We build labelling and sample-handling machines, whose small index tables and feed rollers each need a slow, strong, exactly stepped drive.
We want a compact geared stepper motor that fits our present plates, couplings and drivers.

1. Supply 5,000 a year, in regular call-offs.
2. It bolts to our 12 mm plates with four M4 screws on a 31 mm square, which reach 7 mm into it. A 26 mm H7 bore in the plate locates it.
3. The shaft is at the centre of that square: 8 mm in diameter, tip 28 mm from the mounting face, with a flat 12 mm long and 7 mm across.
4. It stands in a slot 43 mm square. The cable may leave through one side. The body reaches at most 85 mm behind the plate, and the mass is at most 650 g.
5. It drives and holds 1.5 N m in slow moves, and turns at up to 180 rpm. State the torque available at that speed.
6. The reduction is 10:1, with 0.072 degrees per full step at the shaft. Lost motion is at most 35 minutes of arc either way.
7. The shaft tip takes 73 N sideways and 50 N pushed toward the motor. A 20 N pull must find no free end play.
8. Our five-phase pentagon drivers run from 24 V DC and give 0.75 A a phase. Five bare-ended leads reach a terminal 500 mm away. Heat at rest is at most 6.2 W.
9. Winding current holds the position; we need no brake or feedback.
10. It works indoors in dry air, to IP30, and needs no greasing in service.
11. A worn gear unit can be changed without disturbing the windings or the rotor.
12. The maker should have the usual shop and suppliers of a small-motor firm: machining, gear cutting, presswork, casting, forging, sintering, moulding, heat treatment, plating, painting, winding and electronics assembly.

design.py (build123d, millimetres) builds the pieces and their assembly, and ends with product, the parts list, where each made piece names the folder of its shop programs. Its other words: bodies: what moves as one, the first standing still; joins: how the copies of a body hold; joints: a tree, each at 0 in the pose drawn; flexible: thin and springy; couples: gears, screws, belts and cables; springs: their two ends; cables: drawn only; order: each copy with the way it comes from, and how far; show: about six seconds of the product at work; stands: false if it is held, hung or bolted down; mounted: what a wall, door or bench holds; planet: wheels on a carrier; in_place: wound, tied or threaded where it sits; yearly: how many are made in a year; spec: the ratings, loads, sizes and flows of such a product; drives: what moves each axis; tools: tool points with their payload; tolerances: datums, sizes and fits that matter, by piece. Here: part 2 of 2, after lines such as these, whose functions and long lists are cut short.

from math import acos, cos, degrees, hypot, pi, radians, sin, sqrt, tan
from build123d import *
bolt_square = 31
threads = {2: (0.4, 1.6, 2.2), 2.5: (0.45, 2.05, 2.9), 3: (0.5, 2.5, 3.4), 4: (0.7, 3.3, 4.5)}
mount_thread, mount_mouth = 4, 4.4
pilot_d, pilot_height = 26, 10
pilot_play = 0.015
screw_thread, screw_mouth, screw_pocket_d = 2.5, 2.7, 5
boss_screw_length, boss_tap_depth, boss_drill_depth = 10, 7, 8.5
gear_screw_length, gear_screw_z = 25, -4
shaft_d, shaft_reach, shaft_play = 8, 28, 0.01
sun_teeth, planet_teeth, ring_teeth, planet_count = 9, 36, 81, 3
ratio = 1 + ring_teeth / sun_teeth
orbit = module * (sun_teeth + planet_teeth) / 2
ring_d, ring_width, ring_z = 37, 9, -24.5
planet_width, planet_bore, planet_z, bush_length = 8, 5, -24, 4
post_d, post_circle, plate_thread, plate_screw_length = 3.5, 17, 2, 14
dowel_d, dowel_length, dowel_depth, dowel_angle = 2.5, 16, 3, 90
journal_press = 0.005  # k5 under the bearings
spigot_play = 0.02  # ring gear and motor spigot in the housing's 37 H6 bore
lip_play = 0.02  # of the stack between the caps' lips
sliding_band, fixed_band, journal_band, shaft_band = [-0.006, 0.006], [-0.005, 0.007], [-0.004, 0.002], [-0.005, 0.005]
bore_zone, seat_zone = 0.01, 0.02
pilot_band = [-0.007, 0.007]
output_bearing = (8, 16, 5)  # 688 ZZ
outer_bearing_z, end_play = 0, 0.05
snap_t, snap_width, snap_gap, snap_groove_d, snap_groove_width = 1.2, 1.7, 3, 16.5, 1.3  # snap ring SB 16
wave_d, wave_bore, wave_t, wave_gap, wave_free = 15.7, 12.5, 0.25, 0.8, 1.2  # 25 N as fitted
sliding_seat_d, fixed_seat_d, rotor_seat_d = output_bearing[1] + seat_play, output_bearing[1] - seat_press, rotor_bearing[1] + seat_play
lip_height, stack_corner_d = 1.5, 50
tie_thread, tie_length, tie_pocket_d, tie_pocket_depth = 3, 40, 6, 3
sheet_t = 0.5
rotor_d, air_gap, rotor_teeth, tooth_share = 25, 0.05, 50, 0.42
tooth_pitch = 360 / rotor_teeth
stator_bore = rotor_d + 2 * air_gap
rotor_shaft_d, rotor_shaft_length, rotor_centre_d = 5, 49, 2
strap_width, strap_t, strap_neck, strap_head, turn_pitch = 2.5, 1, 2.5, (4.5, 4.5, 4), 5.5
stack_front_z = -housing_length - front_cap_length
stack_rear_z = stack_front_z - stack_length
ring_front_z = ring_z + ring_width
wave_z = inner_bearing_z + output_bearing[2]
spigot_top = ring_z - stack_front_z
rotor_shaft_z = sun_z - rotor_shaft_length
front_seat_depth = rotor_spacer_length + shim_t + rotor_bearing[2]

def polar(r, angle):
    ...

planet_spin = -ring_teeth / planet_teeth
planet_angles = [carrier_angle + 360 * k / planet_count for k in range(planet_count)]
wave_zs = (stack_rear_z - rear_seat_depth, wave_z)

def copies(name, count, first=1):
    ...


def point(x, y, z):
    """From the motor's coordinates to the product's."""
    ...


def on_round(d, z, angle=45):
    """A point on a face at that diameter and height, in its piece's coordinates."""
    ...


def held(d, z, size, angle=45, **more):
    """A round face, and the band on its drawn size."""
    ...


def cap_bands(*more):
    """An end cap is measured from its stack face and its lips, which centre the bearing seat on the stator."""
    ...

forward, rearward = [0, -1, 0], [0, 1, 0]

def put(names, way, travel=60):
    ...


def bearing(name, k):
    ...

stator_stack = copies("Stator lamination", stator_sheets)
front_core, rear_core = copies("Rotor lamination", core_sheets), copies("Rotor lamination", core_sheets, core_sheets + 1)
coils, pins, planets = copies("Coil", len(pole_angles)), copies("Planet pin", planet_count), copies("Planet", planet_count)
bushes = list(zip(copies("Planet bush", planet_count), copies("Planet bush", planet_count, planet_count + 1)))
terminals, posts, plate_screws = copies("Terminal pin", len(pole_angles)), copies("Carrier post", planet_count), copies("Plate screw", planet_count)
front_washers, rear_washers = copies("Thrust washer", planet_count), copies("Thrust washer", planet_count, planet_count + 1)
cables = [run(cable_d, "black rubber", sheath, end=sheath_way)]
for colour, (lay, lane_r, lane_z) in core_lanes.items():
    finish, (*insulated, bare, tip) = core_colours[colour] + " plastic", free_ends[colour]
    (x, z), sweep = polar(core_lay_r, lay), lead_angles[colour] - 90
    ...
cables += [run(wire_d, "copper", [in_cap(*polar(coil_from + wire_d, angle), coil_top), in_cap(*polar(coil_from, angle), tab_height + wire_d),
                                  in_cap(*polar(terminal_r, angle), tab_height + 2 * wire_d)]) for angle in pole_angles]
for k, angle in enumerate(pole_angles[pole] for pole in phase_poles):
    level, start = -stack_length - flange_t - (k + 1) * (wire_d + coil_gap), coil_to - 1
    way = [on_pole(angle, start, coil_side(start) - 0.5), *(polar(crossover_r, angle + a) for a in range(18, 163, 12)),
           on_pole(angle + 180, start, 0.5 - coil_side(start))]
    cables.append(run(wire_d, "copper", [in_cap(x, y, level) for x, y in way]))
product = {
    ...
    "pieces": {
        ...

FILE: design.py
        "Snap ring": {"bought": f"snap ring for bores SB {output_bearing[1]}, {snap_t} thick", "material": "spring steel", "finish": "blackened steel", "flexible": True},
        "Plate screw": {"bought": f"ISO7045 M{plate_thread}x{plate_screw_length}", "finish": "blackened steel"},
        "Ring dowel": {"bought": f"ISO2338 {dowel_d}x{dowel_length}"},
        "Boss screw": {"bought": f"ISO4762 M{screw_thread}x{boss_screw_length}", "finish": "blackened steel"},
        "Gearhead screw": {"bought": f"ISO4762 M{screw_thread}x{gear_screw_length}", "finish": "blackened steel"},
        "Tie screw": {"bought": f"cross-recessed pan head screw JIS B 1111, M{tie_thread} x {tie_length}", "material": "bolt steel 23MnB4", "finish": "zinc steel",
                      "threads": [{"male": True, "d": tie_thread, "pitch": threads[tie_thread][0], "from": [0, 0, 0], "to": [0, 0, -tie_length]}]},
        "Cable tie": {"bought": f"nylon cable tie {strap_width} x 100, cut short", "material": "PA6", "finish": "black plastic", "flexible": True},
    },
    "bodies": {
        "frame": ["Gear housing-1"],
        "output": ["Output shaft-1", "Bearing spacer-1", *copies("Output shim", 2), "Retaining ring-1", "Retaining plate-1",
                   *pins, *posts, *plate_screws, *front_washers, *rear_washers, *copies("Output bearing inner ring", 2)],
        "rotor": ["Rotor shaft-1", "Sun-1", "Magnet-1", *front_core, *rear_core, "Rotor spacer-1", *copies("Rotor shim", 2),
                  *copies("Rotor bearing inner ring", 2)],
        **{f"planet {k + 1}": [planets[k], *bushes[k]] for k in range(planet_count)},
    },
    # All screws are set in medium thread locker, the coils' ends are wrapped on the pins, and the cores are soldered into the board
    "joins": [
        ["Ring dowel-1", "Gear housing-1", "press"],
        ["Output bearing outer ring-2", "Gear housing-1", "press"],
        ["Snap ring-1", "Gear housing-1", "snap"],
        *[[ring, "Output shaft-1", "press"] for ring in copies("Output bearing inner ring", 2)],
        ["Retaining ring-1", "Output shaft-1", "snap"],
        *[[pin, other, "press"] for pin in pins for other in ("Output shaft-1", "Retaining plate-1")],
        # A mandrel sizes the bores of the bushes to their running play as they go in
        *[[bush, planet, "press"] for pair, planet in zip(bushes, planets) for bush in pair],
        ["Sun-1", "Rotor shaft-1", "press"],
        *[[sheet, "Rotor shaft-1", "press"] for sheet in front_core + rear_core],
        *[["Magnet-1", core[0], "glue"] for core in (front_core, rear_core)],
        *[[ring, "Rotor shaft-1", "press"] for ring in copies("Rotor bearing inner ring", 2)],
        # The die interlocks the sheets by their pegs, and the tie screws clamp the finished stack
        *[[sheet, following, "press"] for sheet, following in zip(stator_stack, stator_stack[1:])],
        *[[coil, insulator, "tie"] for coil in coils for insulator in ("Front insulator-1", "Rear insulator-1")],
        *[[terminal, "Rear insulator-1", "press"] for terminal in terminals],
        *[[terminal, "Connection board-1", "solder"] for terminal in terminals],
    ],
    "joints": [
        {"name": "output", "type": "hinge", "on": "frame", "moves": "output", "at": point(0, 0, 0), "axis": forward},
        {"name": "rotor", "type": "hinge", "on": "frame", "moves": "rotor", "at": point(0, 0, stack_front_z), "axis": forward},
        *[{"name": f"planet {k + 1}", "type": "hinge", "on": "output", "moves": f"planet {k + 1}",
           "at": point(*polar(orbit, angle), planet_z + planet_width / 2), "axis": forward} for k, angle in enumerate(planet_angles)],
    ],
    "couples": [
        *[{"follows": f"planet {k + 1}", "drive": "output", "ratio": planet_spin, "between": [planets[k], "Ring gear-1"], "planet": True} for k in range(planet_count)],
        {"follows": "rotor", "drive": "output", "ratio": ratio, "between": ["Sun-1", "Planet-1"], "planet": True},
    ],
    # The gears permit 1.5 N m; the motor's 0.21 N m gives 1.8 N m through them at stall, at 85% with plain bushes. Top speed is 180 rpm.
    "drives": [{"joint": "output", "by": [stator_stack[-1], front_core[-1]], "rated": 1.5, "peak": 1.8, "speed": 1080, "brake": False}],
    # The payload is the rated 73 N across the shaft's tip
    "tools": [{"on": "Output shaft-1", "at": point(0, 0, shaft_reach), "payload_kg": 7.4}],
    # Supply: an outside pentagon driver chops 24 V DC to 0.75 A a phase, 1.5 A a lead at most, through the five AWG 26 cores.
    # Phases of 1.75 ohms at 20 C, two opposite coils each: A blue to red, B red to orange, C orange to green, D green to black, E black to blue.
    # There is no brake, encoder or sensor; the stop circuit and the earth are the machine's.
    "cables": cables,
    "springs": [{"copy": f"Wave washer-{k}", "from": ["frame", point(0, 0, z)], "to": ["frame", point(0, 0, z + wave_gap)]} for k, z in enumerate(wave_zs, 1)],
    # Stack and cores leave their dies as packs
    "order": [
        {"group": "stator", "steps": [
            {"put": stator_stack[:1]},
            *[put(sheet, forward, 5) for sheet in stator_stack[1:]],
            put("Front insulator-1", forward, 20),
            put("Rear insulator-1", rearward, 20),
            put(terminals, rearward, 10),
            *[{"put": [coil], "in_place": "wound"} for coil in coils],
            # Pins and cores are all soldered from the board's open side, before the rear cap goes on
            put("Connection board-1", rearward, 10),
            put("Cable bushing-1", rearward, 10)]},
        {"group": "rotor", "steps": [
            {"put": ["Rotor shaft-1"]},
            # Both cores go on with their pegs away from the magnet
            *[put(sheet, rearward, 40) for sheet in reversed(front_core)],
            put("Magnet-1", rearward, 30),
            *[put(sheet, rearward, 30) for sheet in rear_core],
            put("Rotor spacer-1", rearward, 20),
            put("Rotor shim-1", forward, 20),
            put("Rotor shim-2", rearward, 20),
            put(bearing("Rotor", 1), forward, 20),
            put(bearing("Rotor", 2), rearward, 20),
            put("Sun-1", forward, 10)]},
        *[{"group": f"planet {k + 1}", "steps": [{"put": [planets[k]]}, put(bushes[k][0], rearward, 10), put(bushes[k][1], forward, 10)]} for k in range(planet_count)],
        {"group": "carrier", "steps": [
            {"put": ["Output shaft-1"]},
            # The pins are pressed flush with the carrier's front face, against the anvil
            put(pins, rearward, 10),
            put(bearing("Output", 1), forward, 45)]},
        {"group": "gearhead", "steps": [
            {"put": ["Gear housing-1"]},
            put("Ring dowel-1", rearward, 20),
            put("Snap ring-1", forward, 10),
            put("Preload sleeve-1", rearward, 30),
            put("Wave washer-2", rearward, 30),
            put("@carrier", rearward),
            put("Bearing spacer-1", forward, 40),
            put(["Output shim-1", "Seat shim-1"], forward, 40),
            # A flat ram presses both rings at once, while the bare carrier stands on the anvil
            put(bearing("Output", 2), forward, 40),
            put("Output shim-2", forward, 30),
            put("Retaining ring-1", forward, 30),
            put("Pilot boss-1", forward, 30),
            put(copies("Boss screw", 3), forward, 35),
            # A nozzle lays the bead. Ring and planets follow one by one with their teeth packed, and each planet is turned until it meshes
            put("Grease-1", rearward, 20),
            put("Ring gear-1", rearward, 20),
            put(front_washers, rearward, 15),
            *[put(f"@planet {k + 1}", rearward, 15) for k in range(planet_count)],
            put(rear_washers, rearward, 10),
            put(posts, rearward, 15),
            # The plate is pressed down to the posts, with the shaft's tip on the anvil
            put("Retaining plate-1", rearward, 10),
            put(plate_screws, rearward, 20)]},
        {"put": ["Rear cap-1"]},
        put("Wave washer-1", forward, 15),
        put("@stator", forward, 15),
        put("@rotor", forward, 45),
        put("Front cap-1", forward, 30),
        put(copies("Tie screw", 4), rearward, 45),
        put("@gearhead", forward, 20),
        put(copies("Gearhead screw", 3), forward, 60),
        {"put": ["Cable tie-1"], "in_place": "tied"},
    ],
    "show": [
        *[{"move": {"output": angle}, "seconds": 0.7} for angle in (90, 180, 270, 360)],
        {"move": {"output": 0}, "seconds": 3.2, "steady": True},
    ],
    # What centres the rotor in its air gap and the sun among the planets, the bearings' seats, and the pilot and shaft that the user fits
    "tolerances": {
        "Rear cap": cap_bands(),
        "Front cap": cap_bands(held(ring_d - spigot_play, spigot_top - 1, "h6", position=seat_zone)),
        "Stator lamination": {"datums": [on_round(stack_corner_d - 1, 0), on_round(stack_corner_d - lip_play, sheet_t / 2)],
                              "features": [held(stack_corner_d - lip_play, sheet_t / 2, "js6"),
                                           held(stator_bore, sheet_t / 2, "H6", tooth_pitch / 2, position=bore_zone)]},
        "Rotor lamination": {"features": [held(rotor_d, sheet_t / 2, "h6", -tooth_pitch / 4)]},
        "Rotor shaft": {"features": [held(rotor_shaft_d + journal_press, z - rotor_shaft_z, journal_band)
                                     for z in (stack_rear_z - front_seat_depth + 1, stack_front_z + front_seat_depth - 1)]},
        "Gear housing": {"datums": [on_round(ring_d - 1, ring_front_z), on_round(ring_d, ring_z + 1)],
                         "features": [held(ring_d, ring_z + 1, "H6"), held(sliding_seat_d, wave_z - 1, sliding_band, position=seat_zone),
                                      held(fixed_seat_d, outer_bearing_z + 1, fixed_band, position=seat_zone)]},
        "Output shaft": {"features": [held(shaft_d + journal_press, outer_bearing_z, journal_band), held(shaft_d - shaft_play, pilot_height, shaft_band)]},
        "Pilot boss": {"features": [held(pilot_d - pilot_play, 1, pilot_band)]},
    },
    "stands": False,
    "mounted": ["Gear housing-1"],
    "spec": {
        "grams": 580,
        "mates": [["Gear housing-1", f"holes {bolt_square}"], ["Gear housing-1", f"M{mount_thread}"]],
        # The volts are the driver's supply; its chopper leaves a mean of 1.6 V on a warm phase at rest
        "volts": 24, "watts": 6.1, "ip": 30,
        "loads": [{"on": "Output shaft-1", "newtons": 73, "way": [0, 0, -1], "at": point(0, 0, shaft_reach)},
                  {"on": "Output shaft-1", "newtons": 50, "way": rearward, "at": point(0, 0, shaft_reach)},
                  {"joint": "output", "newton_metres": 1.5}],
    },
}
